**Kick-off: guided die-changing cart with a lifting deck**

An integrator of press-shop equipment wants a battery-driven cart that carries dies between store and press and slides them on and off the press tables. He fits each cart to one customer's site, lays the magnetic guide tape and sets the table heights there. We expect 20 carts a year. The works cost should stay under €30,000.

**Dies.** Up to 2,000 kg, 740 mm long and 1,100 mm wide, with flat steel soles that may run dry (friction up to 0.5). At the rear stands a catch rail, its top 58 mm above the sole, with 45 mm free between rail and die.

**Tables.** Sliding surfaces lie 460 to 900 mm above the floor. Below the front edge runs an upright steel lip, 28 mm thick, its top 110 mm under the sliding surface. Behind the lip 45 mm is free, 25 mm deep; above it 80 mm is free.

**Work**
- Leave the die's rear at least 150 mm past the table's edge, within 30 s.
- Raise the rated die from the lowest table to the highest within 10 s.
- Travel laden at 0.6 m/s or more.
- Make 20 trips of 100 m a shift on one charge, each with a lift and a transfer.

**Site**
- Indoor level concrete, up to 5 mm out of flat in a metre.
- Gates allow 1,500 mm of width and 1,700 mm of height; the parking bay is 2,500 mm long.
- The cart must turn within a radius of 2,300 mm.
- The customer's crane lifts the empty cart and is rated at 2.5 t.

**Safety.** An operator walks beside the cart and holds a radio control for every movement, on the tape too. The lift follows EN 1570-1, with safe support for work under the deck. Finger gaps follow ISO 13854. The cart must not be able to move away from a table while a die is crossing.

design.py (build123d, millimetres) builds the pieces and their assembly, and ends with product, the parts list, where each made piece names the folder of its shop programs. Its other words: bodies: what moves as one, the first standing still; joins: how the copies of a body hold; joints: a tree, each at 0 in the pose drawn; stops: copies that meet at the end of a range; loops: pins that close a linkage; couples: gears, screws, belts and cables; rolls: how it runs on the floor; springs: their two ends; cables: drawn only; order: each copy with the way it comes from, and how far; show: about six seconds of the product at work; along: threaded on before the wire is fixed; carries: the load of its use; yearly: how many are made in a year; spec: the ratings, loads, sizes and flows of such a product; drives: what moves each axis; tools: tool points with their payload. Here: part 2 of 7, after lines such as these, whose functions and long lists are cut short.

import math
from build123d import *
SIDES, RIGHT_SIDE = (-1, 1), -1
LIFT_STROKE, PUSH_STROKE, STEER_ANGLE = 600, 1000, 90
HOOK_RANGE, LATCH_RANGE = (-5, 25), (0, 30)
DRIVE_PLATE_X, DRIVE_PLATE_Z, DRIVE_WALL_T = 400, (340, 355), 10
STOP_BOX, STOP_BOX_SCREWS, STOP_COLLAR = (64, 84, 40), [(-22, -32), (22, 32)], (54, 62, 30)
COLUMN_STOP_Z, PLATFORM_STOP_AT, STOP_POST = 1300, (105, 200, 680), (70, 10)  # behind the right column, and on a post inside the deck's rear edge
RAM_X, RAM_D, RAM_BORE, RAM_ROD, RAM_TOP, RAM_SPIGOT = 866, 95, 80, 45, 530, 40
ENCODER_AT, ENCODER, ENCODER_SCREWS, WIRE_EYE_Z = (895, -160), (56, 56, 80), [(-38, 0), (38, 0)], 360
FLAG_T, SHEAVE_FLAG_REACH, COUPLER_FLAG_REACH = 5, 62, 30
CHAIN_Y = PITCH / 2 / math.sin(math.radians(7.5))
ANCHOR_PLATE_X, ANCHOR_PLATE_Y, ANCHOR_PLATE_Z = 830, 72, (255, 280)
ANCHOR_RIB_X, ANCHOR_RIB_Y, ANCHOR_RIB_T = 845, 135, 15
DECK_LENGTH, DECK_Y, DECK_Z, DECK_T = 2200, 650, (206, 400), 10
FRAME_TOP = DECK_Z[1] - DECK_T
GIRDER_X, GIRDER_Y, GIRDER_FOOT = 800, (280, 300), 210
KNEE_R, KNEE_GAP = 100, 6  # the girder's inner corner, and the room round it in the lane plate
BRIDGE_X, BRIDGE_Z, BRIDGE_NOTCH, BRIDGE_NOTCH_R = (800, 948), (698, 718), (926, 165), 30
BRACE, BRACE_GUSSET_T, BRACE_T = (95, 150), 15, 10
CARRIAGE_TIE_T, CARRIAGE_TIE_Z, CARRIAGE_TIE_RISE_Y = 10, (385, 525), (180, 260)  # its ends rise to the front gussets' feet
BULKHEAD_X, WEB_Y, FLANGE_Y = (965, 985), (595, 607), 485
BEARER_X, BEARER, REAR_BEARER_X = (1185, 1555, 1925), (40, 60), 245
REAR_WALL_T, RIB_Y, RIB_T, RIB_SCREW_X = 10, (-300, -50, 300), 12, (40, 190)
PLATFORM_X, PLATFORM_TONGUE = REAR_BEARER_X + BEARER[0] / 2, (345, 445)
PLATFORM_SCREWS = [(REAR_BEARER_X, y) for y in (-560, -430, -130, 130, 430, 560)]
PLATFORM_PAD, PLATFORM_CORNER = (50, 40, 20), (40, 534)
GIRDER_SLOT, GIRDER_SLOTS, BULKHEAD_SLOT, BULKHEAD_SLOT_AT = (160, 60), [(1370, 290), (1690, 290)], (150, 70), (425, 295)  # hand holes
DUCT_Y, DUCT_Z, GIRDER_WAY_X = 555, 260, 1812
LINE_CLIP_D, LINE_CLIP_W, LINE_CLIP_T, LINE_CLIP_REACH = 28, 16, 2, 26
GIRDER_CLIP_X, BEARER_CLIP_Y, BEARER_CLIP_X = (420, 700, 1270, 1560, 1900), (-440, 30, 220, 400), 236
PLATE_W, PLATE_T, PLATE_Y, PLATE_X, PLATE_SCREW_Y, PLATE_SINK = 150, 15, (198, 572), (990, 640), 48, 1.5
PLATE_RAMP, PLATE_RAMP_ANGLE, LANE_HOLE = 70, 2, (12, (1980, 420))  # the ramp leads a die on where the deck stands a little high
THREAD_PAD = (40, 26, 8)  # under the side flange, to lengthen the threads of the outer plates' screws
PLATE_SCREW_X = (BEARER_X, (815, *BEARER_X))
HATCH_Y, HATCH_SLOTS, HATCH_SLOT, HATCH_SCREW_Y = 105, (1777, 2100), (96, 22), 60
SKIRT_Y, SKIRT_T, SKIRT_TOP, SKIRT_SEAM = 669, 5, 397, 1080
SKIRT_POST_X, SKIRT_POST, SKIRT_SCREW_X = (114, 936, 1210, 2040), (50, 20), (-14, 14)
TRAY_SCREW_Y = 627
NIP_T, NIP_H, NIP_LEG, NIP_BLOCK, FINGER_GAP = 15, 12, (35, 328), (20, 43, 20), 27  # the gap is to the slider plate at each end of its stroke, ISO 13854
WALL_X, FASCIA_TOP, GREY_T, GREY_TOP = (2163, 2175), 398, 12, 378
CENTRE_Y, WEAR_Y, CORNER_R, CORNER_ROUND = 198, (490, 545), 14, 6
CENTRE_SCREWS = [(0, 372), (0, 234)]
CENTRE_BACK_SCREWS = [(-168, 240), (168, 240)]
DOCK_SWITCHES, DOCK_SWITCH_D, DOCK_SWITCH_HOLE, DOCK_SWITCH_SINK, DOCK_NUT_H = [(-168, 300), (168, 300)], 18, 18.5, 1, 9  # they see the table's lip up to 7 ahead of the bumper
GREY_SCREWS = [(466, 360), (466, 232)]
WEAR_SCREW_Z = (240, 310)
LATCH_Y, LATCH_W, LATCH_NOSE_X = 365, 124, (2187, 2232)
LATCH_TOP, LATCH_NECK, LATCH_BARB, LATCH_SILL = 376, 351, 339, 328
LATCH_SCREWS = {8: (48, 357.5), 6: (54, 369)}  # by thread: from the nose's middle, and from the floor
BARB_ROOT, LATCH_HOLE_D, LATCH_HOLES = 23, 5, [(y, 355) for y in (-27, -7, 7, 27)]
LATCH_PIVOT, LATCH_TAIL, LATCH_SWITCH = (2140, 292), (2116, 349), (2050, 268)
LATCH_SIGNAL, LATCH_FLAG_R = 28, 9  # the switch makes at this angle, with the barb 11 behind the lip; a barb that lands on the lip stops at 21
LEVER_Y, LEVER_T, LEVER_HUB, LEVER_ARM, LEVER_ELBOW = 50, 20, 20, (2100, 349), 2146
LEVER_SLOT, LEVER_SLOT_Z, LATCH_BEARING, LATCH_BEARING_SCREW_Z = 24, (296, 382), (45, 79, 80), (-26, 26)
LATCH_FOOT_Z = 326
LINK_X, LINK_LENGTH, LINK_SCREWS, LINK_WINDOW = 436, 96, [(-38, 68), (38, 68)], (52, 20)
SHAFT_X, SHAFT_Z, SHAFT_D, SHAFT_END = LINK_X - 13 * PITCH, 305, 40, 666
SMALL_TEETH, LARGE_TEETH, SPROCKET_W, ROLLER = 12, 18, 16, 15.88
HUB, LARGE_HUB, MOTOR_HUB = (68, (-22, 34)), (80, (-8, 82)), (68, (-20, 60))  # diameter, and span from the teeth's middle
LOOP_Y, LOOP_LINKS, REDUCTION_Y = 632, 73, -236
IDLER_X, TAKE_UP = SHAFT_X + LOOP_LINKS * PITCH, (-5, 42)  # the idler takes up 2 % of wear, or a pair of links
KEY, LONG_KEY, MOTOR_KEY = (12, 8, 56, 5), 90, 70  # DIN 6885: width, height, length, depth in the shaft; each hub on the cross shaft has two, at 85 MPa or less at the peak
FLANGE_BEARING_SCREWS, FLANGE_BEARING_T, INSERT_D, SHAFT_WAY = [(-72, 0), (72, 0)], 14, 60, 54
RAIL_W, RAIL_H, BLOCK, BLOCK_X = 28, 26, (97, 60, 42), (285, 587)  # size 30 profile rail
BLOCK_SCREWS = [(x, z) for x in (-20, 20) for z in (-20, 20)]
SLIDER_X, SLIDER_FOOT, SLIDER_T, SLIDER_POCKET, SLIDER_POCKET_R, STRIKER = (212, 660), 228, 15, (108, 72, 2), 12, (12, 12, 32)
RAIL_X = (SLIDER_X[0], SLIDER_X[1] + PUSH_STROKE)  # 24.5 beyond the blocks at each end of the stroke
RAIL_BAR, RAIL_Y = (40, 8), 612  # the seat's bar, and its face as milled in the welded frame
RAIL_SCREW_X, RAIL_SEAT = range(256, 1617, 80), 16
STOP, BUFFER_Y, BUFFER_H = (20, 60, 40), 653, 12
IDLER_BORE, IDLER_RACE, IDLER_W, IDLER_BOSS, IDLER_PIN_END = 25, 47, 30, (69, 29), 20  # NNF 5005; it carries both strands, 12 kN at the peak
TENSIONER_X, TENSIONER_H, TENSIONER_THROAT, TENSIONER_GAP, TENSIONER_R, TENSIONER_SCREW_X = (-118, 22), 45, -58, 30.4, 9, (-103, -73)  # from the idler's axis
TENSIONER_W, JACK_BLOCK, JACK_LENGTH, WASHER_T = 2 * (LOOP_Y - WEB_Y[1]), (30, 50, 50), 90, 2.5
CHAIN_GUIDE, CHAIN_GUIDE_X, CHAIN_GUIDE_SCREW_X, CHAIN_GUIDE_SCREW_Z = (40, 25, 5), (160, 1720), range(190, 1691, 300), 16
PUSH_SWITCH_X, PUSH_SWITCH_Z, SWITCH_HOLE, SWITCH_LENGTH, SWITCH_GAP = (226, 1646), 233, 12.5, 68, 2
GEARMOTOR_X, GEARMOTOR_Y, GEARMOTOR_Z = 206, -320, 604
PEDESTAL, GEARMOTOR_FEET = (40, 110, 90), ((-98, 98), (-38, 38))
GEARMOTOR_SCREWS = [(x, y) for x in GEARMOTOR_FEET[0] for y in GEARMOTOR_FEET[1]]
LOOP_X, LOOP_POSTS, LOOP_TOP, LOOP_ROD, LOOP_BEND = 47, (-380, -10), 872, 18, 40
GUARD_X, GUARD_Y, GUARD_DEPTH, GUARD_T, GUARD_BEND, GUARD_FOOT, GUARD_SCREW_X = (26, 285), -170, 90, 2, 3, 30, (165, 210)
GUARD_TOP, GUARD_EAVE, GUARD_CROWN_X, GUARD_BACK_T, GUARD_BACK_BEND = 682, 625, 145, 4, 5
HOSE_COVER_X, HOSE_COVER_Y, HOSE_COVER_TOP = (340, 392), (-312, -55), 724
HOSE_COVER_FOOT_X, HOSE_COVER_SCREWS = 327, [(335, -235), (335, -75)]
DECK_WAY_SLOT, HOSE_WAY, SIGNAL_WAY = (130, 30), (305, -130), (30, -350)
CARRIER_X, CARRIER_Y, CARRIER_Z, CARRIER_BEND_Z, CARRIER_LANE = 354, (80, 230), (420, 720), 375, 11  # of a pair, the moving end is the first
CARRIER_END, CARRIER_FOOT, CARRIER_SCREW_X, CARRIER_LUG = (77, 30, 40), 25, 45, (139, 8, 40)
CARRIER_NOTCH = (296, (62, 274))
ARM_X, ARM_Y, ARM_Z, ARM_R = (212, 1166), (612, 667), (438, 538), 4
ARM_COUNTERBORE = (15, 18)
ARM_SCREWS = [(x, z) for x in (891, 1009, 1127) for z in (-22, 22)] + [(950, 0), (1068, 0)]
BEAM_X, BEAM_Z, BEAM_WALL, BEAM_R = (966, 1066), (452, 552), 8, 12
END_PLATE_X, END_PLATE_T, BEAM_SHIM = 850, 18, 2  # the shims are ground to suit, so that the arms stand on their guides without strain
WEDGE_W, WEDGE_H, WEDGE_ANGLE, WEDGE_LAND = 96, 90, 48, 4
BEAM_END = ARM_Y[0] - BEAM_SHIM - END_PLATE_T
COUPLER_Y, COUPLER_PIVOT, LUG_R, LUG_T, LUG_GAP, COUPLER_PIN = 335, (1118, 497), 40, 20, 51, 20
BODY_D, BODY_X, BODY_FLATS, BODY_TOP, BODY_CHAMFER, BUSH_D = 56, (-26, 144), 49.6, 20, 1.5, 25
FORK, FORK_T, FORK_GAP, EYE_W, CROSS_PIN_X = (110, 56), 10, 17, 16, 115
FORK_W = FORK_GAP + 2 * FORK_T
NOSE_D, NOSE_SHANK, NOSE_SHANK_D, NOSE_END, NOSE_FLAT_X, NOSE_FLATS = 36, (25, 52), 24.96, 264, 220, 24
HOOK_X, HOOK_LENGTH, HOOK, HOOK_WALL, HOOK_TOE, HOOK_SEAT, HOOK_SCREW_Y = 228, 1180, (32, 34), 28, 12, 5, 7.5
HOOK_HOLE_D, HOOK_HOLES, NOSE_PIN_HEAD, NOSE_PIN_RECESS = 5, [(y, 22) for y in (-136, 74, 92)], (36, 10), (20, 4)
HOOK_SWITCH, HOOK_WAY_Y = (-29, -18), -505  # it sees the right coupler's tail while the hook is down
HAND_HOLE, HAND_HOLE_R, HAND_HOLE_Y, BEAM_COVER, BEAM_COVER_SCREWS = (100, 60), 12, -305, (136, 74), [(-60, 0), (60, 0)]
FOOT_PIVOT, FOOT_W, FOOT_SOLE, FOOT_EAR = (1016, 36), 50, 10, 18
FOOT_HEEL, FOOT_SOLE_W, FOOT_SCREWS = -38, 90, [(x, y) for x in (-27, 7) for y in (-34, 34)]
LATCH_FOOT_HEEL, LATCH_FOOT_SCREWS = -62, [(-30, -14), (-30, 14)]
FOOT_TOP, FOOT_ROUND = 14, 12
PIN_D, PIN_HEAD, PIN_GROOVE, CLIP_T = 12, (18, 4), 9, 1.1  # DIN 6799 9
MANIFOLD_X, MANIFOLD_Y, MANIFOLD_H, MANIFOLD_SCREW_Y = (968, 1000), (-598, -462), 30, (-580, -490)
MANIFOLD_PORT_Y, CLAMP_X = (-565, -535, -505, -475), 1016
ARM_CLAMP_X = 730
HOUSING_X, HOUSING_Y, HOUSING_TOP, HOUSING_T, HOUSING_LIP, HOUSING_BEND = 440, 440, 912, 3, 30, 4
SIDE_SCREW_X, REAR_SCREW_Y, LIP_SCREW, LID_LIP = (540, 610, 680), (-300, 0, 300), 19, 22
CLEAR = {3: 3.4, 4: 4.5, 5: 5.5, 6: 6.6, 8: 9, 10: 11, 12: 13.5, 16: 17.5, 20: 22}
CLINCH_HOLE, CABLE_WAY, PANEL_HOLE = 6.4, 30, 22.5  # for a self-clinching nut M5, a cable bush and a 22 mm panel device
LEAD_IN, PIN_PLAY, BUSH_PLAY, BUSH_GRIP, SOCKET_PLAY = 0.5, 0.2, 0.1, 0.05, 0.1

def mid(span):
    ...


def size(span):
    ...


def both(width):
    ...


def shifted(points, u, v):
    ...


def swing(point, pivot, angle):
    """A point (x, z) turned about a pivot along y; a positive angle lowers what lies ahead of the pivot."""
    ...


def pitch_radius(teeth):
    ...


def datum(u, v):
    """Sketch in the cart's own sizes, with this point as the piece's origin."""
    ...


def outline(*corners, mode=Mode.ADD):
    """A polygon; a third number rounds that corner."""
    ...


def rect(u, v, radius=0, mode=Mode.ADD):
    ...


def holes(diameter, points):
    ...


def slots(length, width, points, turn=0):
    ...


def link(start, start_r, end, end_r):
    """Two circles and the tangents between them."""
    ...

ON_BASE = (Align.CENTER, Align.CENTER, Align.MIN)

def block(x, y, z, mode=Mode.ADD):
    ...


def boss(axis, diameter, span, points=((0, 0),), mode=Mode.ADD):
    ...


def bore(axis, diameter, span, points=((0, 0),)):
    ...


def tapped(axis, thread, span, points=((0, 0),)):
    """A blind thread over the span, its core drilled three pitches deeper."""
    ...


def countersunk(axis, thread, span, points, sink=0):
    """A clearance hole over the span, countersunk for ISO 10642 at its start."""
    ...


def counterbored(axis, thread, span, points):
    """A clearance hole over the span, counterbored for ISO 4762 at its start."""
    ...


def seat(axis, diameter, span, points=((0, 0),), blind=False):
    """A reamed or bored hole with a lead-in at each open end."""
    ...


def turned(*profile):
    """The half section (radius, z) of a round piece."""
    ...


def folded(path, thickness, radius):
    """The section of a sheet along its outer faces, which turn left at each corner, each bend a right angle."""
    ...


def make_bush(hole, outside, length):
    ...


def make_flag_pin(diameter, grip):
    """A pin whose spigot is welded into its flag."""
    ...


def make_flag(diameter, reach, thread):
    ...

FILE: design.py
def make_bridge():
    half = [(*BRIDGE_NOTCH, BRIDGE_NOTCH_R), (BRIDGE_X[0], BRIDGE_NOTCH[1] + 15, 4), (BRIDGE_X[0], GIRDER_Y[1]), (BRIDGE_X[1], GIRDER_Y[1])]
    with BuildPart() as bridge:
        with BuildSketch(), datum(BRIDGE_X[1], 0):
            outline(*half, *[(c[0], -c[1], *c[2:]) for c in reversed(half)])
        extrude(amount=size(BRIDGE_Z))
    return bridge.part


def make_bridge_gusset():
    with BuildPart() as gusset:
        with BuildSketch(Plane.YZ):
            outline((0, 0), (BRACE[0], 0), (BRACE[0], -8), (8, -BRACE[1]), (0, -BRACE[1]))
        extrude(amount=BRACE_GUSSET_T / 2, both=True)
    return gusset.part


BRACE_X = (BRIDGE_X[0] + 8, BRIDGE_X[1] - 8)
BRACE_RUN = (BRACE[0] - 8, BRACE[1] - 8)


def make_bridge_brace():
    with BuildPart() as brace:
        with BuildSketch():
            Rectangle(size(BRACE_X) - 2 * BRACE_GUSSET_T, round(math.hypot(*BRACE_RUN)) - 5)
        extrude(amount=BRACE_T)
    return brace.part


def make_carriage_tie():  # joins the uprights behind the beam, against the side thrust of the chain's off-centre pull
    foot, waist, top = *CARRIAGE_TIE_Z, BRIDGE_Z[0] - BRACE[1]
    half = [(GIRDER_Y[0], foot), (GIRDER_Y[0], top), (CARRIAGE_TIE_RISE_Y[1], top), (CARRIAGE_TIE_RISE_Y[0], waist, 30)]
    with BuildPart() as tie:
        with BuildSketch(Plane.YZ), datum(0, foot):
            outline(*half, *[(-c[0], *c[1:]) for c in reversed(half)])
        extrude(amount=CARRIAGE_TIE_T)
    return tie.part


def make_centre_bulkhead():
    with BuildPart() as bulkhead:
        with BuildSketch(Plane.YZ):
            rect(both(2 * GIRDER_Y[0]), (GIRDER_FOOT - FRAME_TOP, 0))
            slots(200, 70, [(-100, -95)])
        extrude(amount=size(BULKHEAD_X))
        tapped("z", 8, (0, -16), [(size(BULKHEAD_X) / 2, s * HATCH_SCREW_Y) for s in SIDES])
        bore("x", 6, (0, size(BULKHEAD_X)), [(ENCODER_AT[1], WIRE_EYE_Z - FRAME_TOP)])
    return bulkhead.part


def make_outer_bulkhead():
    with BuildPart() as bulkhead:
        with BuildSketch(Plane.YZ), datum(GIRDER_Y[1], FRAME_TOP):
            rect((GIRDER_Y[1], WEB_Y[0]), (GIRDER_FOOT, FRAME_TOP))
            holes(CABLE_WAY, [(DUCT_Y, DUCT_Z)])
            slots(*BULKHEAD_SLOT, [BULKHEAD_SLOT_AT])
        extrude(amount=size(BULKHEAD_X) / 2, both=True)
    return bulkhead.part


def make_anchor_plate():
    with BuildPart() as plate:
        with BuildSketch(), datum(RAM_X, CHAIN_Y):
            outline((ANCHOR_PLATE_X, ANCHOR_PLATE_Y, 15), (BULKHEAD_X[0], ANCHOR_PLATE_Y), (BULKHEAD_X[0], GIRDER_Y[0]), (ANCHOR_PLATE_X + 50, GIRDER_Y[0]), (ANCHOR_PLATE_X, ANCHOR_PLATE_Y + 70, 15))
            holes(CLEAR[20], [(RAM_X, CHAIN_Y)])
        extrude(amount=size(ANCHOR_PLATE_Z))
    return plate.part


def make_anchor_rib():
    run, rise = ANCHOR_RIB_X - BULKHEAD_X[0], FRAME_TOP - ANCHOR_PLATE_Z[1] - 10
    with BuildPart() as rib:
        with BuildSketch(Plane.XZ):
            outline((0, 0), (0, rise), (-15, rise), (run, 15), (run, 0))
        extrude(amount=ANCHOR_RIB_T / 2, both=True)
    return rib.part


def plate_screw_y(row):
    return [s * PLATE_Y[row] + k * PLATE_SCREW_Y for s in SIDES for k in (-1, 1)]


THREAD_PADS = [(PLATE_SCREW_X[1][0], PLATE_Y[1] - PLATE_SCREW_Y), *[(x, PLATE_Y[1] + PLATE_SCREW_Y) for x in PLATE_SCREW_X[1]]]


def make_thread_pad():
    with BuildPart() as pad:
        block(both(THREAD_PAD[0]), both(THREAD_PAD[1]), (-THREAD_PAD[2], 0))
        bore("z", 16, (0, -THREAD_PAD[2]))
    return pad.part


def make_deck_bearer():
    with BuildPart() as bearer:
        block(both(BEARER[0]), both(2 * WEB_Y[0]), (-BEARER[1], 0))
        tapped("z", 16, (0, -22), [(0, y) for y in plate_screw_y(0)])
        tapped("z", 16, (0, -12), [(0, s * (PLATE_Y[1] - PLATE_SCREW_Y)) for s in SIDES])
    return bearer.part


def make_front_bearer():
    plain = make_deck_bearer()
    with BuildPart() as bearer:
        add(plain)
        tapped("x", 8, (BEARER[0] / 2, 0), [(s * LATCH_Y + y, LATCH_FOOT_Z - x - FRAME_TOP) for s in SIDES for x, y in LATCH_FOOT_SCREWS])
        tapped("z", 6, (-BEARER[1], 14 - BEARER[1]), [(0, LINE_CLIP_REACH)])
    return bearer.part


def make_rear_bearer():
    with BuildPart() as bearer:
        block(both(BEARER[0]), both(2 * WEB_Y[0]), (-BEARER[1], 0))
        tapped("z", 10, (0, -20), shifted(PLATFORM_SCREWS, -REAR_BEARER_X, 0))
        tapped("z", 6, (-BEARER[1], 14 - BEARER[1]), [(BEARER_CLIP_X - REAR_BEARER_X, y) for y in BEARER_CLIP_Y])
    return bearer.part


def make_platform_pad():
    with BuildPart() as pad:
        block((0, PLATFORM_PAD[0]), both(PLATFORM_PAD[1]), (-PLATFORM_PAD[2], 0))
        bore("z", 10, (0, -PLATFORM_PAD[2]), [(PLATFORM_CORNER[0] - REAR_WALL_T, 0)])
    return pad.part


def shaft_way():
    holes(SHAFT_WAY, [(SHAFT_X, SHAFT_Z)])
    holes(12, shifted(FLANGE_BEARING_SCREWS, SHAFT_X, SHAFT_Z))


CHAIN_H = 21
CHAIN_GUIDE_Z = [round(SHAFT_Z + k * pitch_radius(SMALL_TEETH) - CHAIN_H / 2 - CHAIN_GUIDE[2] - 0.1, 1) for k in (-1, 1)]  # under each strand
CHAIN_GUIDE_SCREWS = [(x, z + CHAIN_GUIDE_SCREW_Z) for z in CHAIN_GUIDE_Z for x in CHAIN_GUIDE_SCREW_X]


def make_side_girder():
    with BuildPart() as girder:
        with BuildSketch(Plane.XZ), datum(REAR_WALL_T, DECK_Z[0]):
            rect((REAR_WALL_T, WALL_X[0]), (DECK_Z[0], FRAME_TOP))
            shaft_way()
            holes(8, [(x, SHAFT_Z) for x in RAIL_SCREW_X])
            holes(6, CHAIN_GUIDE_SCREWS + [(x, DUCT_Z - LINE_CLIP_REACH) for x in GIRDER_CLIP_X])
            holes(12, [(x, PUSH_SWITCH_Z) for x in PUSH_SWITCH_X])
            slots(size(TAKE_UP) + size(TENSIONER_SCREW_X) + CLEAR[12], CLEAR[12], [(IDLER_X + mid(TAKE_UP) + mid(TENSIONER_SCREW_X), SHAFT_Z)])
        extrude(amount=size(WEB_Y) / 2, both=True)
    return girder.part


def make_rail_seat():  # both seats are milled in one set-up of the welded frame; the rail lies against the shoulder
    with BuildPart() as bar:
        block(both(size(RAIL_X)), (0, RAIL_BAR[1]), both(RAIL_BAR[0]))
        block(both(size(RAIL_X)), (RAIL_Y - WEB_Y[1], RAIL_BAR[1]), (-RAIL_W / 2, RAIL_BAR[0] / 2), Mode.SUBTRACT)
        bore("y", 8, (0, RAIL_BAR[1]), [(x - mid(RAIL_X), 0) for x in RAIL_SCREW_X])
    return bar.part


def make_chain_guide():
    width, height, wall = CHAIN_GUIDE
    with BuildPart() as guide:
        with BuildSketch(Plane.YZ):
            outline((0, 0), (width, 0), (width, wall), (wall, wall), (wall, height), (0, height))
        extrude(amount=size(CHAIN_GUIDE_X) / 2, both=True)
        countersunk("y", 6, (wall, 0), [(x - mid(CHAIN_GUIDE_X), CHAIN_GUIDE_SCREW_Z) for x in CHAIN_GUIDE_SCREW_X])
    return guide.part


RIB_X = (REAR_WALL_T, REAR_BEARER_X - BEARER[0] / 2)
RIB_SCREWS = [(x, y) for y in RIB_Y[:2] for x in RIB_SCREW_X]


def make_rear_rib():
    with BuildPart() as rib:
        with BuildSketch(Plane.XZ), datum(SHAFT_X, SHAFT_Z):
            outline((RIB_X[0], GIRDER_FOOT), (RIB_X[1], GIRDER_FOOT, 8), (RIB_X[1], FRAME_TOP), (RIB_X[0], FRAME_TOP))
            shaft_way()
        extrude(amount=RIB_T / 2, both=True)
        tapped("z", 6, (GIRDER_FOOT - SHAFT_Z, GIRDER_FOOT - SHAFT_Z + 13), [(x - SHAFT_X, 0) for x in RIB_SCREW_X])
    return rib.part


def make_sprocket_guard():  # closes the room between the two right-hand ribs
    front = RIB_X[1] + GUARD_T
    with BuildPart() as guard:
        with BuildSketch(Plane.XZ.offset(RIB_T - RIB_Y[0])):
            folded([(RIB_X[0] + 4, 0), (front, 0), (front, FRAME_TOP - BEARER[1] - GIRDER_FOOT - 2)], GUARD_T, GUARD_BEND)
        extrude(amount=-size(RIB_Y[:2]) - 2 * RIB_T)
        bore("z", CLEAR[6], (0, GUARD_T), RIB_SCREWS)
    return guard.part


def make_rear_wall():
    with BuildPart() as wall:
        with BuildSketch(Plane.YZ):
            outline((-DECK_Y, 0, 12), (DECK_Y, 0, 12), (DECK_Y, FRAME_TOP - DECK_Z[0]), (-DECK_Y, FRAME_TOP - DECK_Z[0]))
        extrude(amount=REAR_WALL_T)
    return wall.part


def make_side_flange():
    with BuildPart() as flange:
        with BuildSketch(), datum(PLATFORM_X, PLATE_Y[1]):
            rect((PLATFORM_X, WALL_X[0]), (FLANGE_Y, DECK_Y))
            holes(16, [(x, y) for x in PLATE_SCREW_X[1] for y in plate_screw_y(1)[2:]])
        extrude(amount=DECK_T / 2, both=True)
    return flange.part


LATCH_BEARING_SCREWS = [(s * LATCH_Y, LATCH_PIVOT[1] + z) for s in SIDES for z in LATCH_BEARING_SCREW_Z]


def make_front_wall():
    with BuildPart() as wall:
        with BuildSketch(Plane.YZ), datum(0, DECK_Z[0]):
            rect(both(2 * ARM_Y[1]), DECK_Z, 6)
            for s in SIDES:
                with Locations(*[(s * LATCH_Y + k * LEVER_Y, 0) for k in SIDES]):
                    rect(both(LEVER_SLOT), LEVER_SLOT_Z, 3, Mode.SUBTRACT)
                holes(10, [(s * y, z) for y, z in GREY_SCREWS])
                holes(CLEAR[8], [(s * mid(WEAR_Y), z) for z in WEAR_SCREW_Z])
            holes(8, CENTRE_SCREWS)
            holes(CLEAR[8], CENTRE_BACK_SCREWS)
            holes(DOCK_SWITCH_D, DOCK_SWITCHES)
        extrude(amount=size(WALL_X))
        countersunk("x", 10, (size(WALL_X), 0), shifted(LATCH_BEARING_SCREWS, 0, -DECK_Z[0]))
    return wall.part


FASCIA_T, FASCIA_H = DECK_LENGTH - WALL_X[1], FASCIA_TOP - DECK_Z[0]
CORNER_W = SKIRT_Y + SKIRT_T - WEAR_Y[1]


def make_corner_block():
    with BuildPart() as corner:
        with BuildSketch():
            outline((0, -FASCIA_H / 2), (CORNER_W, -FASCIA_H / 2, CORNER_R), (CORNER_W, FASCIA_H / 2, CORNER_R), (0, FASCIA_H / 2))
        extrude(amount=FASCIA_T)
        fillet(corner.edges().group_by(Axis.Z)[-1].filter_by(lambda edge: edge.center().X > 1), CORNER_ROUND)
    return corner.part


def make_wear_strip():
    with BuildPart() as strip:
        block((0, FASCIA_T), both(size(WEAR_Y) - 1), (0, FASCIA_H))
        tapped("x", 8, (0, 15), [(0, z - DECK_Z[0]) for z in WEAR_SCREW_Z])
    return strip.part


def make_centre_plate():
    half = [(CENTRE_Y, DECK_Z[0], 10), (CENTRE_Y, GREY_TOP + 1, 6), (WEAR_Y[0], GREY_TOP + 1), (WEAR_Y[0], FASCIA_TOP)]
    with BuildPart() as plate:
        with BuildSketch(Plane.YZ), datum(0, DECK_Z[0]):
            outline(*half, *[(-c[0], *c[1:]) for c in reversed(half)])
        extrude(amount=FASCIA_T)
        countersunk("x", 8, (FASCIA_T, 0), shifted(CENTRE_SCREWS, 0, -DECK_Z[0]))
        bore("x", DOCK_SWITCH_HOLE, (FASCIA_T, 0), shifted(DOCK_SWITCHES, 0, -DECK_Z[0]))
        tapped("x", 8, (0, 15), shifted(CENTRE_BACK_SCREWS, 0, -DECK_Z[0]))
    return plate.part


def make_left_front_plate():
    inner, outer = CENTRE_Y + 1, WEAR_Y[0] - 1
    with BuildPart() as plate:
        with BuildSketch(Plane.YZ), datum(LATCH_Y, DECK_Z[0]):
            outline((inner, DECK_Z[0]), (outer, DECK_Z[0]), (outer, GREY_TOP), (inner, GREY_TOP, 6))
            with Locations(*[(LATCH_Y + k * LEVER_Y, 0) for k in SIDES]):
                rect(both(LEVER_SLOT), (LATCH_SILL, LEVER_SLOT_Z[1]), 3, Mode.SUBTRACT)
        extrude(amount=GREY_T)
        countersunk("x", 10, (GREY_T, 0), shifted(GREY_SCREWS, -LATCH_Y, -DECK_Z[0]))
    return plate.part


def make_right_front_plate():
    with BuildPart() as plate:
        add(make_left_front_plate())
        mirror(about=Plane.XZ, mode=Mode.REPLACE)
    return plate.part


def make_skirt_post():
    reach = SKIRT_Y - WEB_Y[1]
    with BuildPart() as post:
        block(both(SKIRT_POST[0]), (0, reach), both(SKIRT_POST[1]))
        tapped("y", 8, (reach, reach - 18), [(x, 0) for x in SKIRT_SCREW_X])
        bore("z", 6, both(SKIRT_POST[1]), [(0, TRAY_SCREW_Y - WEB_Y[1])])
    return post.part


def make_chain_tray():  # closes a transfer chain's channel from below
    with BuildPart() as tray:
        with BuildSketch(), datum(0, TRAY_SCREW_Y):
            rect((REAR_WALL_T + 4, WALL_X[0] - 4), (WEB_Y[1] - 4, SKIRT_Y - 1), 3)
            holes(CLEAR[6], [(x, TRAY_SCREW_Y) for x in SKIRT_POST_X])
        extrude(amount=GUARD_T / 2, both=True)
    return tray.part


SKIRT_SCREW_Z = DECK_Z[0] + SKIRT_POST[1] / 2


def make_skirt(span, posts, corner):
    with BuildPart() as skirt:
        with BuildSketch(Plane.XZ), datum(SKIRT_SEAM, DECK_Z[0]):
            outline((span[0], DECK_Z[0], corner), (span[1], DECK_Z[0], 1), (span[1], SKIRT_TOP, 1), (span[0], SKIRT_TOP, 1))
            holes(CLEAR[8], [(x + k, SKIRT_SCREW_Z) for x in posts for k in SKIRT_SCREW_X])
        extrude(amount=SKIRT_T / 2, both=True)
    return skirt.part


def make_rear_skirt():
    return make_skirt((0, SKIRT_SEAM - 1), SKIRT_POST_X[:2], 24)


def make_front_skirt():
    return make_skirt((SKIRT_SEAM + 1, WALL_X[1] - 2), SKIRT_POST_X[2:], 1)


NIP_X = (SLIDER_X[0] - FINGER_GAP, SLIDER_X[1] + PUSH_STROKE + FINGER_GAP)  # between these the slot stays open for the slider plate


def make_rear_nip_cover():  # shuts the slot over the drive sprocket, and with its leg the way to it beside the chain
    end, leg, underside = NIP_X[0], NIP_X[0] - NIP_LEG[0], SKIRT_TOP - NIP_T
    with BuildPart() as cover:
        with BuildSketch(Plane.XZ), datum(end, SKIRT_TOP):
            outline((0, SKIRT_TOP), (0, underside), (leg, underside, 8), (leg, NIP_LEG[1]), (end, NIP_LEG[1]), (end, SKIRT_TOP))
        extrude(amount=NIP_T / 2, both=True)
    return cover.part


def make_front_nip_cover():  # shuts the slot over the idler
    with BuildPart() as cover:
        block((0, WALL_X[0] - 3 - NIP_X[1]), both(NIP_T), (-NIP_H, 0))
    return cover.part


def make_nip_block():  # shuts the way to the drive sprocket over the chain
    with BuildPart() as guard:
        block(both(NIP_BLOCK[0]), (0, NIP_BLOCK[1]), (-NIP_BLOCK[2], 0))
    return guard.part


PLATE_RAMP_DROP = PLATE_RAMP * math.tan(math.radians(PLATE_RAMP_ANGLE))


def make_deck_plate(row):
    with BuildPart() as plate:
        with BuildSketch():
            rect((PLATE_X[row] - WALL_X[0], 0), both(PLATE_W), 2)
        extrude(amount=PLATE_T)
        with BuildSketch(Plane.XZ):
            outline((-PLATE_RAMP, PLATE_T), (0, PLATE_T - PLATE_RAMP_DROP), (0, PLATE_T))
        extrude(amount=PLATE_W, both=True, mode=Mode.SUBTRACT)
        countersunk("z", 16, (PLATE_T, 0), [(x - WALL_X[0], k * PLATE_SCREW_Y) for x in PLATE_SCREW_X[row] for k in (-1, 1)], PLATE_SINK)
    return plate.part


def make_inner_deck_plate():
    return make_deck_plate(0)


def make_outer_deck_plate():
    return make_deck_plate(1)


def make_lane_plate():
    with BuildPart() as lane:
        with BuildSketch(), datum(WALL_X[0], PLATE_Y[0]):
            rect((BULKHEAD_X[0], WALL_X[0] - 1), (HATCH_Y + 2, FLANGE_Y - 1))
            rect((BRIDGE_X[1], BRIDGE_X[1] + KNEE_R + KNEE_GAP), (GIRDER_Y[0] - KNEE_GAP, GIRDER_Y[1] + KNEE_GAP), KNEE_GAP, Mode.SUBTRACT)
            holes(CLEAR[16], [(x, y) for x in BEARER_X for y in plate_screw_y(0)[2:]])
            holes(LANE_HOLE[0], LANE_HOLE[1:])
        extrude(amount=DECK_T / 2, both=True)
    return lane.part


def make_hatch():
    with BuildPart() as hatch:
        with BuildSketch(), datum(WALL_X[0], 0):
            rect((BULKHEAD_X[0] - 6, WALL_X[0] - 6), both(2 * HATCH_Y), 3)
            slots(*HATCH_SLOT, [(x, 0) for x in HATCH_SLOTS], 90)
        extrude(amount=DECK_T)
        countersunk("z", 8, (DECK_T, 0), [(mid(BULKHEAD_X) - WALL_X[0], s * HATCH_SCREW_Y) for s in SIDES])
    return hatch.part


PLATFORM_CORNERS = [(PLATFORM_CORNER[0], s * PLATFORM_CORNER[1]) for s in SIDES]
GUARD_SCREWS, GUARD_BACK_SCREWS = ([(x, y) for x in GUARD_SCREW_X] for y in (GUARD_Y + 18, GUARD_Y - GUARD_DEPTH - 22))


def make_rear_platform():
    half = [(0, DECK_Y, 6), (PLATFORM_X - 1, DECK_Y), (PLATFORM_X - 1, PLATFORM_TONGUE[1], 6), (*PLATFORM_TONGUE, 10)]
    with BuildPart() as platform:
        with BuildSketch():
            outline(*half, *[(c[0], -c[1], *c[2:]) for c in reversed(half)])
            rect((30, 228), (REDUCTION_Y - 22, REDUCTION_Y + 22), 8, Mode.SUBTRACT)
            rect((CARRIER_NOTCH[0], DRIVE_PLATE_X), CARRIER_NOTCH[1], 6, Mode.SUBTRACT)
            slots(*DECK_WAY_SLOT, [HOSE_WAY], 90)
            holes(CABLE_WAY, [SIGNAL_WAY])
            holes(CLEAR[10], shifted(GEARMOTOR_SCREWS, GEARMOTOR_X, GEARMOTOR_Y))
            holes(LOOP_ROD + 0.4, [(LOOP_X, y) for y in LOOP_POSTS])
            holes(6, GUARD_SCREWS + GUARD_BACK_SCREWS + HOSE_COVER_SCREWS)
        extrude(amount=DECK_T)
        countersunk("z", 10, (DECK_T, 0), PLATFORM_SCREWS + PLATFORM_CORNERS)
    return platform.part


def make_carrier_lug(reach):
    with BuildPart() as lug:
        with BuildSketch(Plane.XZ):
            rect((reach - CARRIER_LUG[0], reach), both(CARRIER_LUG[2]))
            holes(5, [(k * CARRIER_SCREW_X, 0) for k in SIDES])
        extrude(amount=CARRIER_LUG[1] / 2, both=True)
    return lug.part


def make_platform_lug():
    return make_carrier_lug(CARRIER_SCREW_X + 8)

def make_housing_lug():
    return make_carrier_lug(HOUSING_X - CARRIER_X)


# Push-pull drive

KEYWAYS = [*[(s * (LOOP_Y + mid(HUB[1]) - 2), KEY[2]) for s in SIDES], (REDUCTION_Y + mid(LARGE_HUB[1]), LONG_KEY)]  # middle and length
KEY_SEAT = SHAFT_D / 2 - KEY[3]


def make_cross_shaft():
    with BuildPart() as shaft:
        boss("y", SHAFT_D, both(2 * SHAFT_END))
        for s in SIDES:
            with BuildSketch(Plane.XY.offset(s * KEY_SEAT)):
                for y, length in KEYWAYS:
                    with Locations((0, y)):
                        SlotOverall(length, KEY[0], rotation=90)
            extrude(amount=s * KEY[3], mode=Mode.SUBTRACT)
    return shaft.part


def make_tapped_block(sizes, thread, hole_y):
    with BuildPart() as stop:
        block(both(sizes[0]), (0, sizes[1]), both(sizes[2]))
        bore("x", thread, both(sizes[0]), [(hole_y - WEB_Y[1], 0)])
    return stop.part


def make_stop_block():
    return make_tapped_block(STOP, 10, BUFFER_Y)


def make_jack_block():  # its screw stands on the chain's line, and takes the pull of both strands
    return make_tapped_block(JACK_BLOCK, 16, LOOP_Y)


def make_striker():  # with the slider plate's end, it meets a buffer's whole face
    with BuildPart() as striker:
        Box(*STRIKER)
    return striker.part


def make_tensioner():  # a fork that carries the idler's pin at both ends; its -y face lies on the side girder
    inside, outside = both(TENSIONER_W)
    with BuildPart() as tensioner:
        block(TENSIONER_X, (inside, outside), both(TENSIONER_H))
        block((TENSIONER_THROAT, TENSIONER_X[1]), both(TENSIONER_GAP), both(TENSIONER_H), Mode.SUBTRACT)
        fillet(tensioner.edges().filter_by(Axis.Z).group_by(Axis.X)[1], TENSIONER_R)
        seat("y", IDLER_BORE, (inside, 0), blind=True)
        seat("y", IDLER_PIN_END, (TENSIONER_GAP / 2, outside), blind=True)
        tapped("y", 12, (inside, inside + 24), [(x, 0) for x in TENSIONER_SCREW_X])
    return tensioner.part


def make_idler_pin():  # it lies shut in between the side girder and the fork's outer ear
    r, end, shoulder, length = IDLER_BORE / 2 - 0.01, IDLER_PIN_END / 2 - 0.01, (TENSIONER_W + TENSIONER_GAP) / 2, TENSIONER_W
    with BuildPart() as pin:
        revolve(turned((0, PIN_PLAY), (r - 1, PIN_PLAY), (r, PIN_PLAY + 1), (r, shoulder - LEAD_IN), (r - LEAD_IN, shoulder), (end, shoulder), (end, length - 1), (end - 1, length), (0, length)), Axis.Z)
    return pin.part


def make_pedestal():  # shims on top of the two take up the reduction chain's slack
    with BuildPart() as pedestal:
        Box(*PEDESTAL, align=ON_BASE)
        bore("z", CLEAR[10], (0, PEDESTAL[2]), [(0, y) for y in GEARMOTOR_FEET[1]])
    return pedestal.part


GUARD_CURVE = GUARD_T + GUARD_BEND


def make_chain_guard():
    top, eave, reach = GUARD_TOP - DECK_Z[1], GUARD_EAVE - DECK_Z[1], GUARD_DEPTH - GUARD_T
    rear, front, crown = GUARD_X[0] + GUARD_CURVE, GUARD_X[1] - GUARD_CURVE, top - GUARD_CURVE
    with BuildPart() as guard:
        with BuildSketch(Plane.XZ):
            outline((rear, GUARD_CURVE), (front, GUARD_CURVE), (front, crown), (GUARD_CROWN_X, crown), (GUARD_CROWN_X, eave, 6), (rear, eave))
        extrude(amount=GUARD_T)
        with BuildSketch(Plane.YZ.offset(rear + 6)):  # foot
            folded([(-GUARD_T, GUARD_CURVE + 1), (-GUARD_T, 0), (GUARD_FOOT, 0)], GUARD_T, GUARD_BEND)
        extrude(amount=front - rear - 12)
        with BuildSketch(Plane.YZ.offset(GUARD_CROWN_X + 2)):  # roof
            folded([(0, crown - 1), (0, top), (-reach, top)], GUARD_T, GUARD_BEND)
        extrude(amount=front - 6 - GUARD_CROWN_X)
        with BuildSketch(Plane.XY.offset(GUARD_CURVE + 6)):  # front
            folded([(GUARD_X[1], -reach), (GUARD_X[1], 0), (front - 1, 0)], GUARD_T, GUARD_BEND)
        extrude(amount=crown - GUARD_CURVE - 10)
        bore("z", CLEAR[6], (0, GUARD_T), shifted(GUARD_SCREWS, 0, -GUARD_Y))
    return guard.part


def make_guard_back():
    curve = GUARD_BACK_T + GUARD_BACK_BEND
    eave, rear, sill = GUARD_EAVE - DECK_Z[1], GUARD_X[0] + curve, GEARMOTOR_Z - DECK_Z[1] - 44
    foot = [GEARMOTOR_X + x - math.copysign(PEDESTAL[0] / 2 + 5, x) for x in GEARMOTOR_FEET[0]]
    with BuildPart() as back:
        with BuildSketch(Plane.XZ):
            outline((rear, curve), (GUARD_X[1], curve), (GUARD_X[1], sill, 6), (GUARD_CROWN_X, sill, 6), (GUARD_CROWN_X, eave, 6), (rear + 18, eave), (rear, eave + 18))
        extrude(amount=GUARD_BACK_T)
        with BuildSketch(Plane.YZ.offset(foot[0])):
            folded([(-GUARD_BACK_T - GUARD_FOOT, 0), (0, 0), (0, curve + 1)], GUARD_BACK_T, GUARD_BACK_BEND)
        extrude(amount=size(foot))
        with BuildSketch(Plane.XY.offset(curve + 2)):
            folded([(GUARD_X[0], GUARD_DEPTH), (GUARD_X[0], -GUARD_BACK_T), (rear + 1, -GUARD_BACK_T)], GUARD_BACK_T, GUARD_BACK_BEND)
        extrude(amount=eave)
        bore("z", CLEAR[6], (0, GUARD_BACK_T), shifted(GUARD_BACK_SCREWS, 0, GUARD_DEPTH - GUARD_Y))
    return back.part


def make_hose_cover():  # keeps the latch valve's hoses off the housing as the deck rises
    (rear, front), top = HOSE_COVER_X, HOSE_COVER_TOP - DECK_Z[1]
    near, far, clear = HOSE_COVER_Y[0], HOSE_COVER_Y[1], GUARD_CURVE + 1
    with BuildPart() as cover:
        block((front - GUARD_T, front), (near + GUARD_CURVE, far - GUARD_CURVE), (GUARD_CURVE, top - GUARD_CURVE))
        with BuildSketch(Plane.XY.offset(clear)):  # sides
            folded([(rear, near), (front, near), (front, far), (rear, far)], GUARD_T, GUARD_BEND)
        extrude(amount=top - 2 * clear)
        with BuildSketch(Plane.XZ.offset(-near - clear)):  # foot and roof
            folded([(HOSE_COVER_FOOT_X, 0), (front, 0), (front, top), (rear, top)], GUARD_T, GUARD_BEND)
        extrude(amount=2 * clear - size(HOSE_COVER_Y))
        bore("z", CLEAR[6], (0, GUARD_T), HOSE_COVER_SCREWS)
    return cover.part


def bent_rod(path, diameter, radius, wall=0):
    with BuildPart() as rod:
        with BuildLine() as centre:
            FilletPolyline(*path, radius=radius)
        with BuildSketch(Plane(path[0], z_dir=Vector(path[1]) - Vector(path[0]))):
            Circle(diameter / 2)
            if wall:
                Circle(diameter / 2 - wall, mode=Mode.SUBTRACT)
        sweep(path=centre.wire())
    return rod.part


LOOP_H = LOOP_TOP - LOOP_ROD / 2 - FRAME_TOP
LOOP_PATH = [(0, 0, 0), (0, 0, LOOP_H), (0, size(LOOP_POSTS), LOOP_H), (0, size(LOOP_POSTS), 0)]


def make_guard_loop():
    return bent_rod(LOOP_PATH, LOOP_ROD, LOOP_BEND)


def make_stop_post():
    (width, thickness), height = STOP_POST, PLATFORM_STOP_AT[2] - DECK_Z[1]
    with BuildPart() as post:
        block((0, thickness), both(width), (0, height + STOP_BOX[1] / 2))
        bore("x", 5, (0, thickness), shifted(STOP_BOX_SCREWS, 0, height))
    return post.part


# Beam and arms

def make_side_arm():
    width = size(ARM_Y)
    with BuildPart() as arm:
        with BuildSketch(Plane.YZ):
            rect((0, width), both(size(ARM_Z)), ARM_R)
        extrude(amount=size(ARM_X))
        bore("y", CLEAR[8], (0, width), shifted(ARM_SCREWS, -ARM_X[0], 0))
        bore("y", ARM_COUNTERBORE[0], (width, width - ARM_COUNTERBORE[1]), shifted(ARM_SCREWS, -ARM_X[0], 0))
        tapped("y", 6, (0, 14), [(ARM_CLAMP_X - ARM_X[0], 0)])
    return arm.part


GUIDE_BLOCK_SCREWS = [(x0 + x - LINK_X, z) for x0 in BLOCK_X for x, z in BLOCK_SCREWS]


def make_slider_plate():
    foot, top, half = SLIDER_FOOT - SHAFT_Z, ARM_Z[0] - SHAFT_Z, size(SLIDER_X) / 2
    with BuildPart() as slider:
        with BuildSketch(Plane.XZ):
            outline((-half, foot, 6), (half, foot, 6), (half, top), (-half, top))
            slots(*LINK_WINDOW, [(0, LINK_PINS[0][1])])  # the joining pins and their clip stand in it, and come out through it
        extrude(amount=-SLIDER_T)
        with BuildSketch(Plane.XZ):  # the blocks' seats, milled true to the arm after welding
            with Locations(*[(x - LINK_X, 0) for x in BLOCK_X]):
                RectangleRounded(*SLIDER_POCKET[:2], SLIDER_POCKET_R)
        extrude(amount=-SLIDER_POCKET[2], mode=Mode.SUBTRACT)
        countersunk("y", 8, (SLIDER_T, 0), GUIDE_BLOCK_SCREWS + LINK_SCREWS)
    return slider.part


FOOT_AT = [(FOOT_PIVOT[0], s * COUPLER_Y) for s in SIDES]
MANIFOLD_SCREWS = [(mid(MANIFOLD_X) + 2, y) for y in MANIFOLD_SCREW_Y]


def make_beam():
    side = size(BEAM_X)
    with BuildPart() as beam:
        with BuildSketch(Plane.XZ):
            RectangleRounded(side, side, BEAM_R)
            RectangleRounded(side - 2 * BEAM_WALL, side - 2 * BEAM_WALL, BEAM_R - BEAM_WALL, mode=Mode.SUBTRACT)
        extrude(amount=BEAM_END, both=True)
        roof, back = (side / 2, side / 2 - BEAM_WALL), (-side / 2, BEAM_WALL - side / 2)
        bore("z", 8, roof, shifted([p for at in FOOT_AT for p in shifted(FOOT_SCREWS, *at)], -mid(BEAM_X), 0))
        bore("z", 6, roof, shifted([*MANIFOLD_SCREWS, (CLAMP_X, 0)], -mid(BEAM_X), 0))
        switch_z = COUPLER_PIVOT[1] + HOOK_SWITCH[1] - mid(BEAM_Z)
        bore("x", 12, roof, [(-COUPLER_Y, switch_z)])
        bore("x", CABLE_WAY, back, [(HOOK_WAY_Y, 0)])
        with BuildSketch(Plane.YZ.offset(back[0])), Locations((HAND_HOLE_Y, 0)):
            RectangleRounded(*HAND_HOLE, HAND_HOLE_R)
        extrude(amount=BEAM_WALL, mode=Mode.SUBTRACT)
        bore("x", 5, back, shifted(BEAM_COVER_SCREWS, HAND_HOLE_Y, 0))
    return beam.part


def make_beam_cover():
    with BuildPart() as cover:
        with BuildSketch(Plane.YZ):
            RectangleRounded(*BEAM_COVER, 8)
            holes(CLEAR[5], BEAM_COVER_SCREWS)
        extrude(amount=-GUARD_T)
    return cover.part


def make_beam_end_plate():
    with BuildPart() as plate:
        with BuildSketch(Plane.XZ), datum(mid(BEAM_X), mid(ARM_Z)):
            outline((END_PLATE_X, ARM_Z[0], 4), (ARM_X[1], ARM_Z[0], 4), (ARM_X[1], ARM_Z[1], 4), (BEAM_X[1] + 4, ARM_Z[1]), (BEAM_X[1], BEAM_Z[1], 8), (BEAM_X[0], BEAM_Z[1], 8), (BEAM_X[0] - 4, ARM_Z[1]), (END_PLATE_X, ARM_Z[1], 4))
            holes(8, shifted(ARM_SCREWS, 0, mid(ARM_Z)))
        extrude(amount=END_PLATE_T / 2, both=True)
    return plate.part


def make_beam_shim():
    with BuildPart() as shim:
        with BuildSketch(Plane.XZ), datum(mid(BEAM_X), 0):
            rect((END_PLATE_X, ARM_X[1]), both(size(ARM_Z) - 2 * ARM_R), 2)
            holes(CLEAR[8], ARM_SCREWS)
        extrude(amount=BEAM_SHIM / 2, both=True)
    return shim.part


WEDGE_RUN = WEDGE_W * math.tan(math.radians(WEDGE_ANGLE)) + WEDGE_LAND


def make_beam_wedge():
    with BuildPart() as wedge:
        with BuildSketch():
            outline((0, 0), (WEDGE_W, 0), (WEDGE_W, WEDGE_LAND), (0, WEDGE_RUN))
        extrude(amount=WEDGE_H / 2, both=True)
    return wedge.part


def make_coupler_lug():
    root = BEAM_X[1] - COUPLER_PIVOT[0]
    with BuildPart() as lug:
        with BuildSketch(Plane.XZ):
            Circle(LUG_R)
            rect((root, 0), both(2 * LUG_R))
            holes(6, [(-COUPLER_FLAG_REACH, 0)])
        extrude(amount=LUG_T / 2, both=True)
        seat("y", COUPLER_PIN + PIN_PLAY, both(LUG_T))
    return lug.part


def make_coupler_pin():
    return make_flag_pin(COUPLER_PIN, LUG_GAP + 2 * LUG_T + 1)


def make_coupler_flag():
    return make_flag(COUPLER_PIN, COUPLER_FLAG_REACH, 6)


BODY_SIDE_FLATS = [(BODY_X[0], LUG_R + 6), (CROSS_PIN_X - 24, BODY_X[1])]
BODY_TOP_FLAT, NOSE_SOCKET = (FORK[0] - 26, BODY_X[1]), NOSE_SHANK[1] + 3


def make_coupler_body():
    with BuildPart() as body:
        boss("x", BODY_D, BODY_X)
        chamfer(body.edges().filter_by(GeomType.CIRCLE), BODY_CHAMFER)
        for span in BODY_SIDE_FLATS:
            for s in SIDES:
                block(span, (s * BODY_FLATS / 2, s * BODY_D), both(BODY_D), Mode.SUBTRACT)
        block(BODY_TOP_FLAT, both(BODY_D), (BODY_TOP, BODY_D), Mode.SUBTRACT)
        seat("y", BUSH_D, both(BODY_FLATS))
        seat("x", NOSE_SHANK[0], (BODY_X[1], BODY_X[1] - NOSE_SOCKET), blind=True)
        seat("y", PIN_D, both(BODY_FLATS), [(CROSS_PIN_X, 0)])
    return body.part


def make_coupler_bush():
    return make_bush(COUPLER_PIN, BUSH_D, BODY_FLATS - 4)


def make_fork_ear():
    foot = BODY_TOP - FORK[1]
    with BuildPart() as ear:
        with BuildSketch(Plane.XZ):
            Circle(15)
            rect(both(30), (foot, 0))
        extrude(amount=FORK_T / 2, both=True)
        seat("y", PIN_D + PIN_PLAY, both(FORK_T))
    return ear.part


HOOK_SCREWS = [(HOOK_X + HOOK_WALL / 2, s * HOOK_SCREW_Y) for s in SIDES]
HOOK_SLOT, HOOK_TOP = (HOOK_X - 0.05, HOOK_X + HOOK_WALL + 0.05), HOOK_SEAT - NOSE_FLATS / 2  # the slot's flanks take push and pull


def make_coupler_nose():
    shank = BODY_X[1] - NOSE_SHANK[1]
    with BuildPart() as nose:
        boss("x", NOSE_SHANK_D, (shank, BODY_X[1]))
        boss("x", NOSE_D, (BODY_X[1], NOSE_END))
        ends = nose.edges().filter_by(GeomType.CIRCLE).group_by(Axis.X)
        chamfer(ends[0] + ends[-1], 1)
        for s in SIDES:
            block((NOSE_FLAT_X, NOSE_END), both(NOSE_D), (s * NOSE_FLATS / 2, s * NOSE_D), Mode.SUBTRACT)
        bore("y", PIN_D, both(NOSE_D), [(CROSS_PIN_X, 0)])
        block(HOOK_SLOT, both(NOSE_D), (-NOSE_D, HOOK_TOP), Mode.SUBTRACT)
        counterbored("z", 8, (NOSE_FLATS / 2, HOOK_TOP), HOOK_SCREWS)
    return nose.part


def make_hook_bar():  # from bar that is sold quenched and tempered
    width, height = HOOK
    with BuildPart() as bar:
        with BuildSketch(Plane.XZ):
            outline((0, 0), (width, 0), (width, HOOK_TOE), (HOOK_WALL, HOOK_TOE), (HOOK_WALL, height), (0, height))
        extrude(amount=HOOK_LENGTH / 2, both=True)
        bore("x", HOOK_HOLE_D, (HOOK_WALL, 0), HOOK_HOLES)
        tapped("z", 8, (height, height - 18), [(HOOK_WALL / 2, s * COUPLER_Y + k * HOOK_SCREW_Y) for s in SIDES for k in (-1, 1)])
    return bar.part


def make_foot(heel, width, screws):
    sole = (-FOOT_PIVOT[1], FOOT_SOLE - FOOT_PIVOT[1])
    with BuildPart() as foot:
        block((heel, FOOT_EAR), both(width), sole)
        with BuildSketch(Plane.XZ):
            outline((-FOOT_EAR, sole[1]), (FOOT_EAR, sole[1]), (FOOT_EAR, FOOT_TOP, FOOT_ROUND), (-FOOT_EAR, FOOT_TOP, FOOT_ROUND))
        extrude(amount=FOOT_W / 2, both=True)
        block(both(2 * FOOT_EAR), both(FORK_GAP), (sole[1], FOOT_TOP), Mode.SUBTRACT)
        seat("y", PIN_D, both(FOOT_W))
        bore("z", CLEAR[8], sole, screws)
    return foot.part


def make_cylinder_foot():
    return make_foot(FOOT_HEEL, FOOT_SOLE_W, FOOT_SCREWS)


def make_latch_foot():
    return make_foot(LATCH_FOOT_HEEL, FOOT_W, LATCH_FOOT_SCREWS)


def make_clevis_pin(grip, head=PIN_HEAD, tip=3):
    r, neck, groove = PIN_D / 2 - 0.025, PIN_GROOVE / 2, -grip - 0.3
    end = groove - CLIP_T - tip
    with BuildPart() as pin:
        revolve(turned((0, end), (r - 0.8, end), (r, end + 0.8), (r, groove - CLIP_T - 0.05), (neck, groove - CLIP_T - 0.05), (neck, groove), (r, groove), (r, 0), (head[0] / 2, 0), (head[0] / 2, head[1] - 1), (head[0] / 2 - 1, head[1]), (0, head[1])), Axis.Z)
    return pin.part


LATCH_GRIP = 2 * LEVER_Y + LEVER_T


def make_foot_pin():
    return make_clevis_pin(FOOT_W)


def make_fork_pin():
    return make_clevis_pin(FORK_W)


def make_nose_pin():
    plain = make_clevis_pin(BODY_FLATS, NOSE_PIN_HEAD)
    with BuildPart() as pin:
        add(plain)
        bore("z", NOSE_PIN_RECESS[0], (NOSE_PIN_HEAD[1], NOSE_PIN_HEAD[1] - NOSE_PIN_RECESS[1]))
    return pin.part


def make_latch_pin():
    return make_clevis_pin(LATCH_GRIP, tip=2)


# Latches

LATCH_FLAG = swing(LATCH_SWITCH, LATCH_PIVOT, -LATCH_SIGNAL - math.degrees(math.asin(LATCH_FLAG_R / math.dist(LATCH_SWITCH, LATCH_PIVOT))))  # the lever's tail, whose edge reaches the switch's middle as the latch shuts
BARB_ANGLE = LATCH_RANGE[1]


def make_latch_bearing():
    face = WALL_X[0] - LATCH_PIVOT[0]
    with BuildPart() as bearing:
        block((face - LATCH_BEARING[0], face), both(LATCH_BEARING[1]), both(LATCH_BEARING[2]))
        seat("y", PIN_D, both(LATCH_BEARING[1]))
        tapped("x", 10, (face, face - 22), [(0, z) for z in LATCH_BEARING_SCREW_Z])
    return bearing.part


def make_latch_lever():  # on the left of its bearing
    (rear, underside), (x, z) = LEVER_ARM, LATCH_PIVOT
    face = LATCH_NOSE_X[0] - x
    with BuildPart() as lever:
        with BuildSketch(Plane.XZ), datum(x, z):
            outline((LATCH_NOSE_X[0], underside), (LATCH_NOSE_X[0], LATCH_TOP), (rear, LATCH_TOP, 20), (rear, underside - 8, 15), (x - LEVER_HUB + 2, z), (x + LEVER_HUB - 1, z + 3), (LEVER_ELBOW, underside, 6))
            link(LATCH_PIVOT, LEVER_HUB, LATCH_FLAG, LATCH_FLAG_R)
        extrude(amount=LEVER_T / 2, both=True)
        seat("y", PIN_D, both(LEVER_T), shifted([LATCH_PIVOT, LATCH_TAIL], -x, -z))
        for thread, (y, height) in LATCH_SCREWS.items():
            tapped("x", thread, (face, face - 18), [(y - LEVER_Y, height - z)])
    return lever.part


def make_mirrored_latch_lever():
    left = make_latch_lever()
    with BuildPart() as lever:
        add(left)
        mirror(about=Plane.XZ, mode=Mode.REPLACE)
    return lever.part


def make_latch_nose():
    reach = size(LATCH_NOSE_X)
    barb = BARB_ROOT + (LATCH_NECK - LATCH_BARB) * math.tan(math.radians(BARB_ANGLE))
    with BuildPart() as nose:
        with BuildSketch(Plane.XZ), datum(0, LATCH_TOP):
            outline((0, LATCH_NECK), (BARB_ROOT, LATCH_NECK), (barb, LATCH_BARB), (reach, LATCH_BARB), (reach, LATCH_TOP), (0, LATCH_TOP))
        extrude(amount=LATCH_W / 2, both=True)
        for thread, (y, z) in LATCH_SCREWS.items():
            counterbored("x", thread, (reach, 0), [(s * y, z - LATCH_TOP) for s in SIDES])
        bore("x", LATCH_HOLE_D, (reach, reach - 10), shifted(LATCH_HOLES, 0, -LATCH_TOP))
    return nose.part


# Housing

HOUSING_H = HOUSING_TOP - DRIVE_PLATE_Z[1]


def housing_panel(span, screws):
    """A panel on x = 0 with a lip above and below, toward +x; the lower lip is screwed down and the upper takes the nuts of the lid's screws."""
    with BuildPart() as panel:
        with BuildSketch(Plane.XZ.offset(-span[0])):
            folded([(HOUSING_LIP, HOUSING_H), (0, HOUSING_H), (0, 0), (HOUSING_LIP, 0)], HOUSING_T, HOUSING_BEND)
        extrude(amount=-size(span))
        bore("z", CLEAR[6], (0, HOUSING_T), [(LIP_SCREW, y) for y in screws])
        bore("z", CLINCH_HOLE, (HOUSING_H, HOUSING_H - HOUSING_T), [(LIP_SCREW, y) for y in screws])
    return panel.part


SIDE_PANEL_MID = SIDE_SCREW_X[1]


def make_housing_side():
    half = SIDE_PANEL_MID - HOUSING_X - HOUSING_LIP - 0.5
    with BuildPart() as panel:
        add(housing_panel(both(2 * half), [x - SIDE_PANEL_MID for x in SIDE_SCREW_X]))
    return panel.part
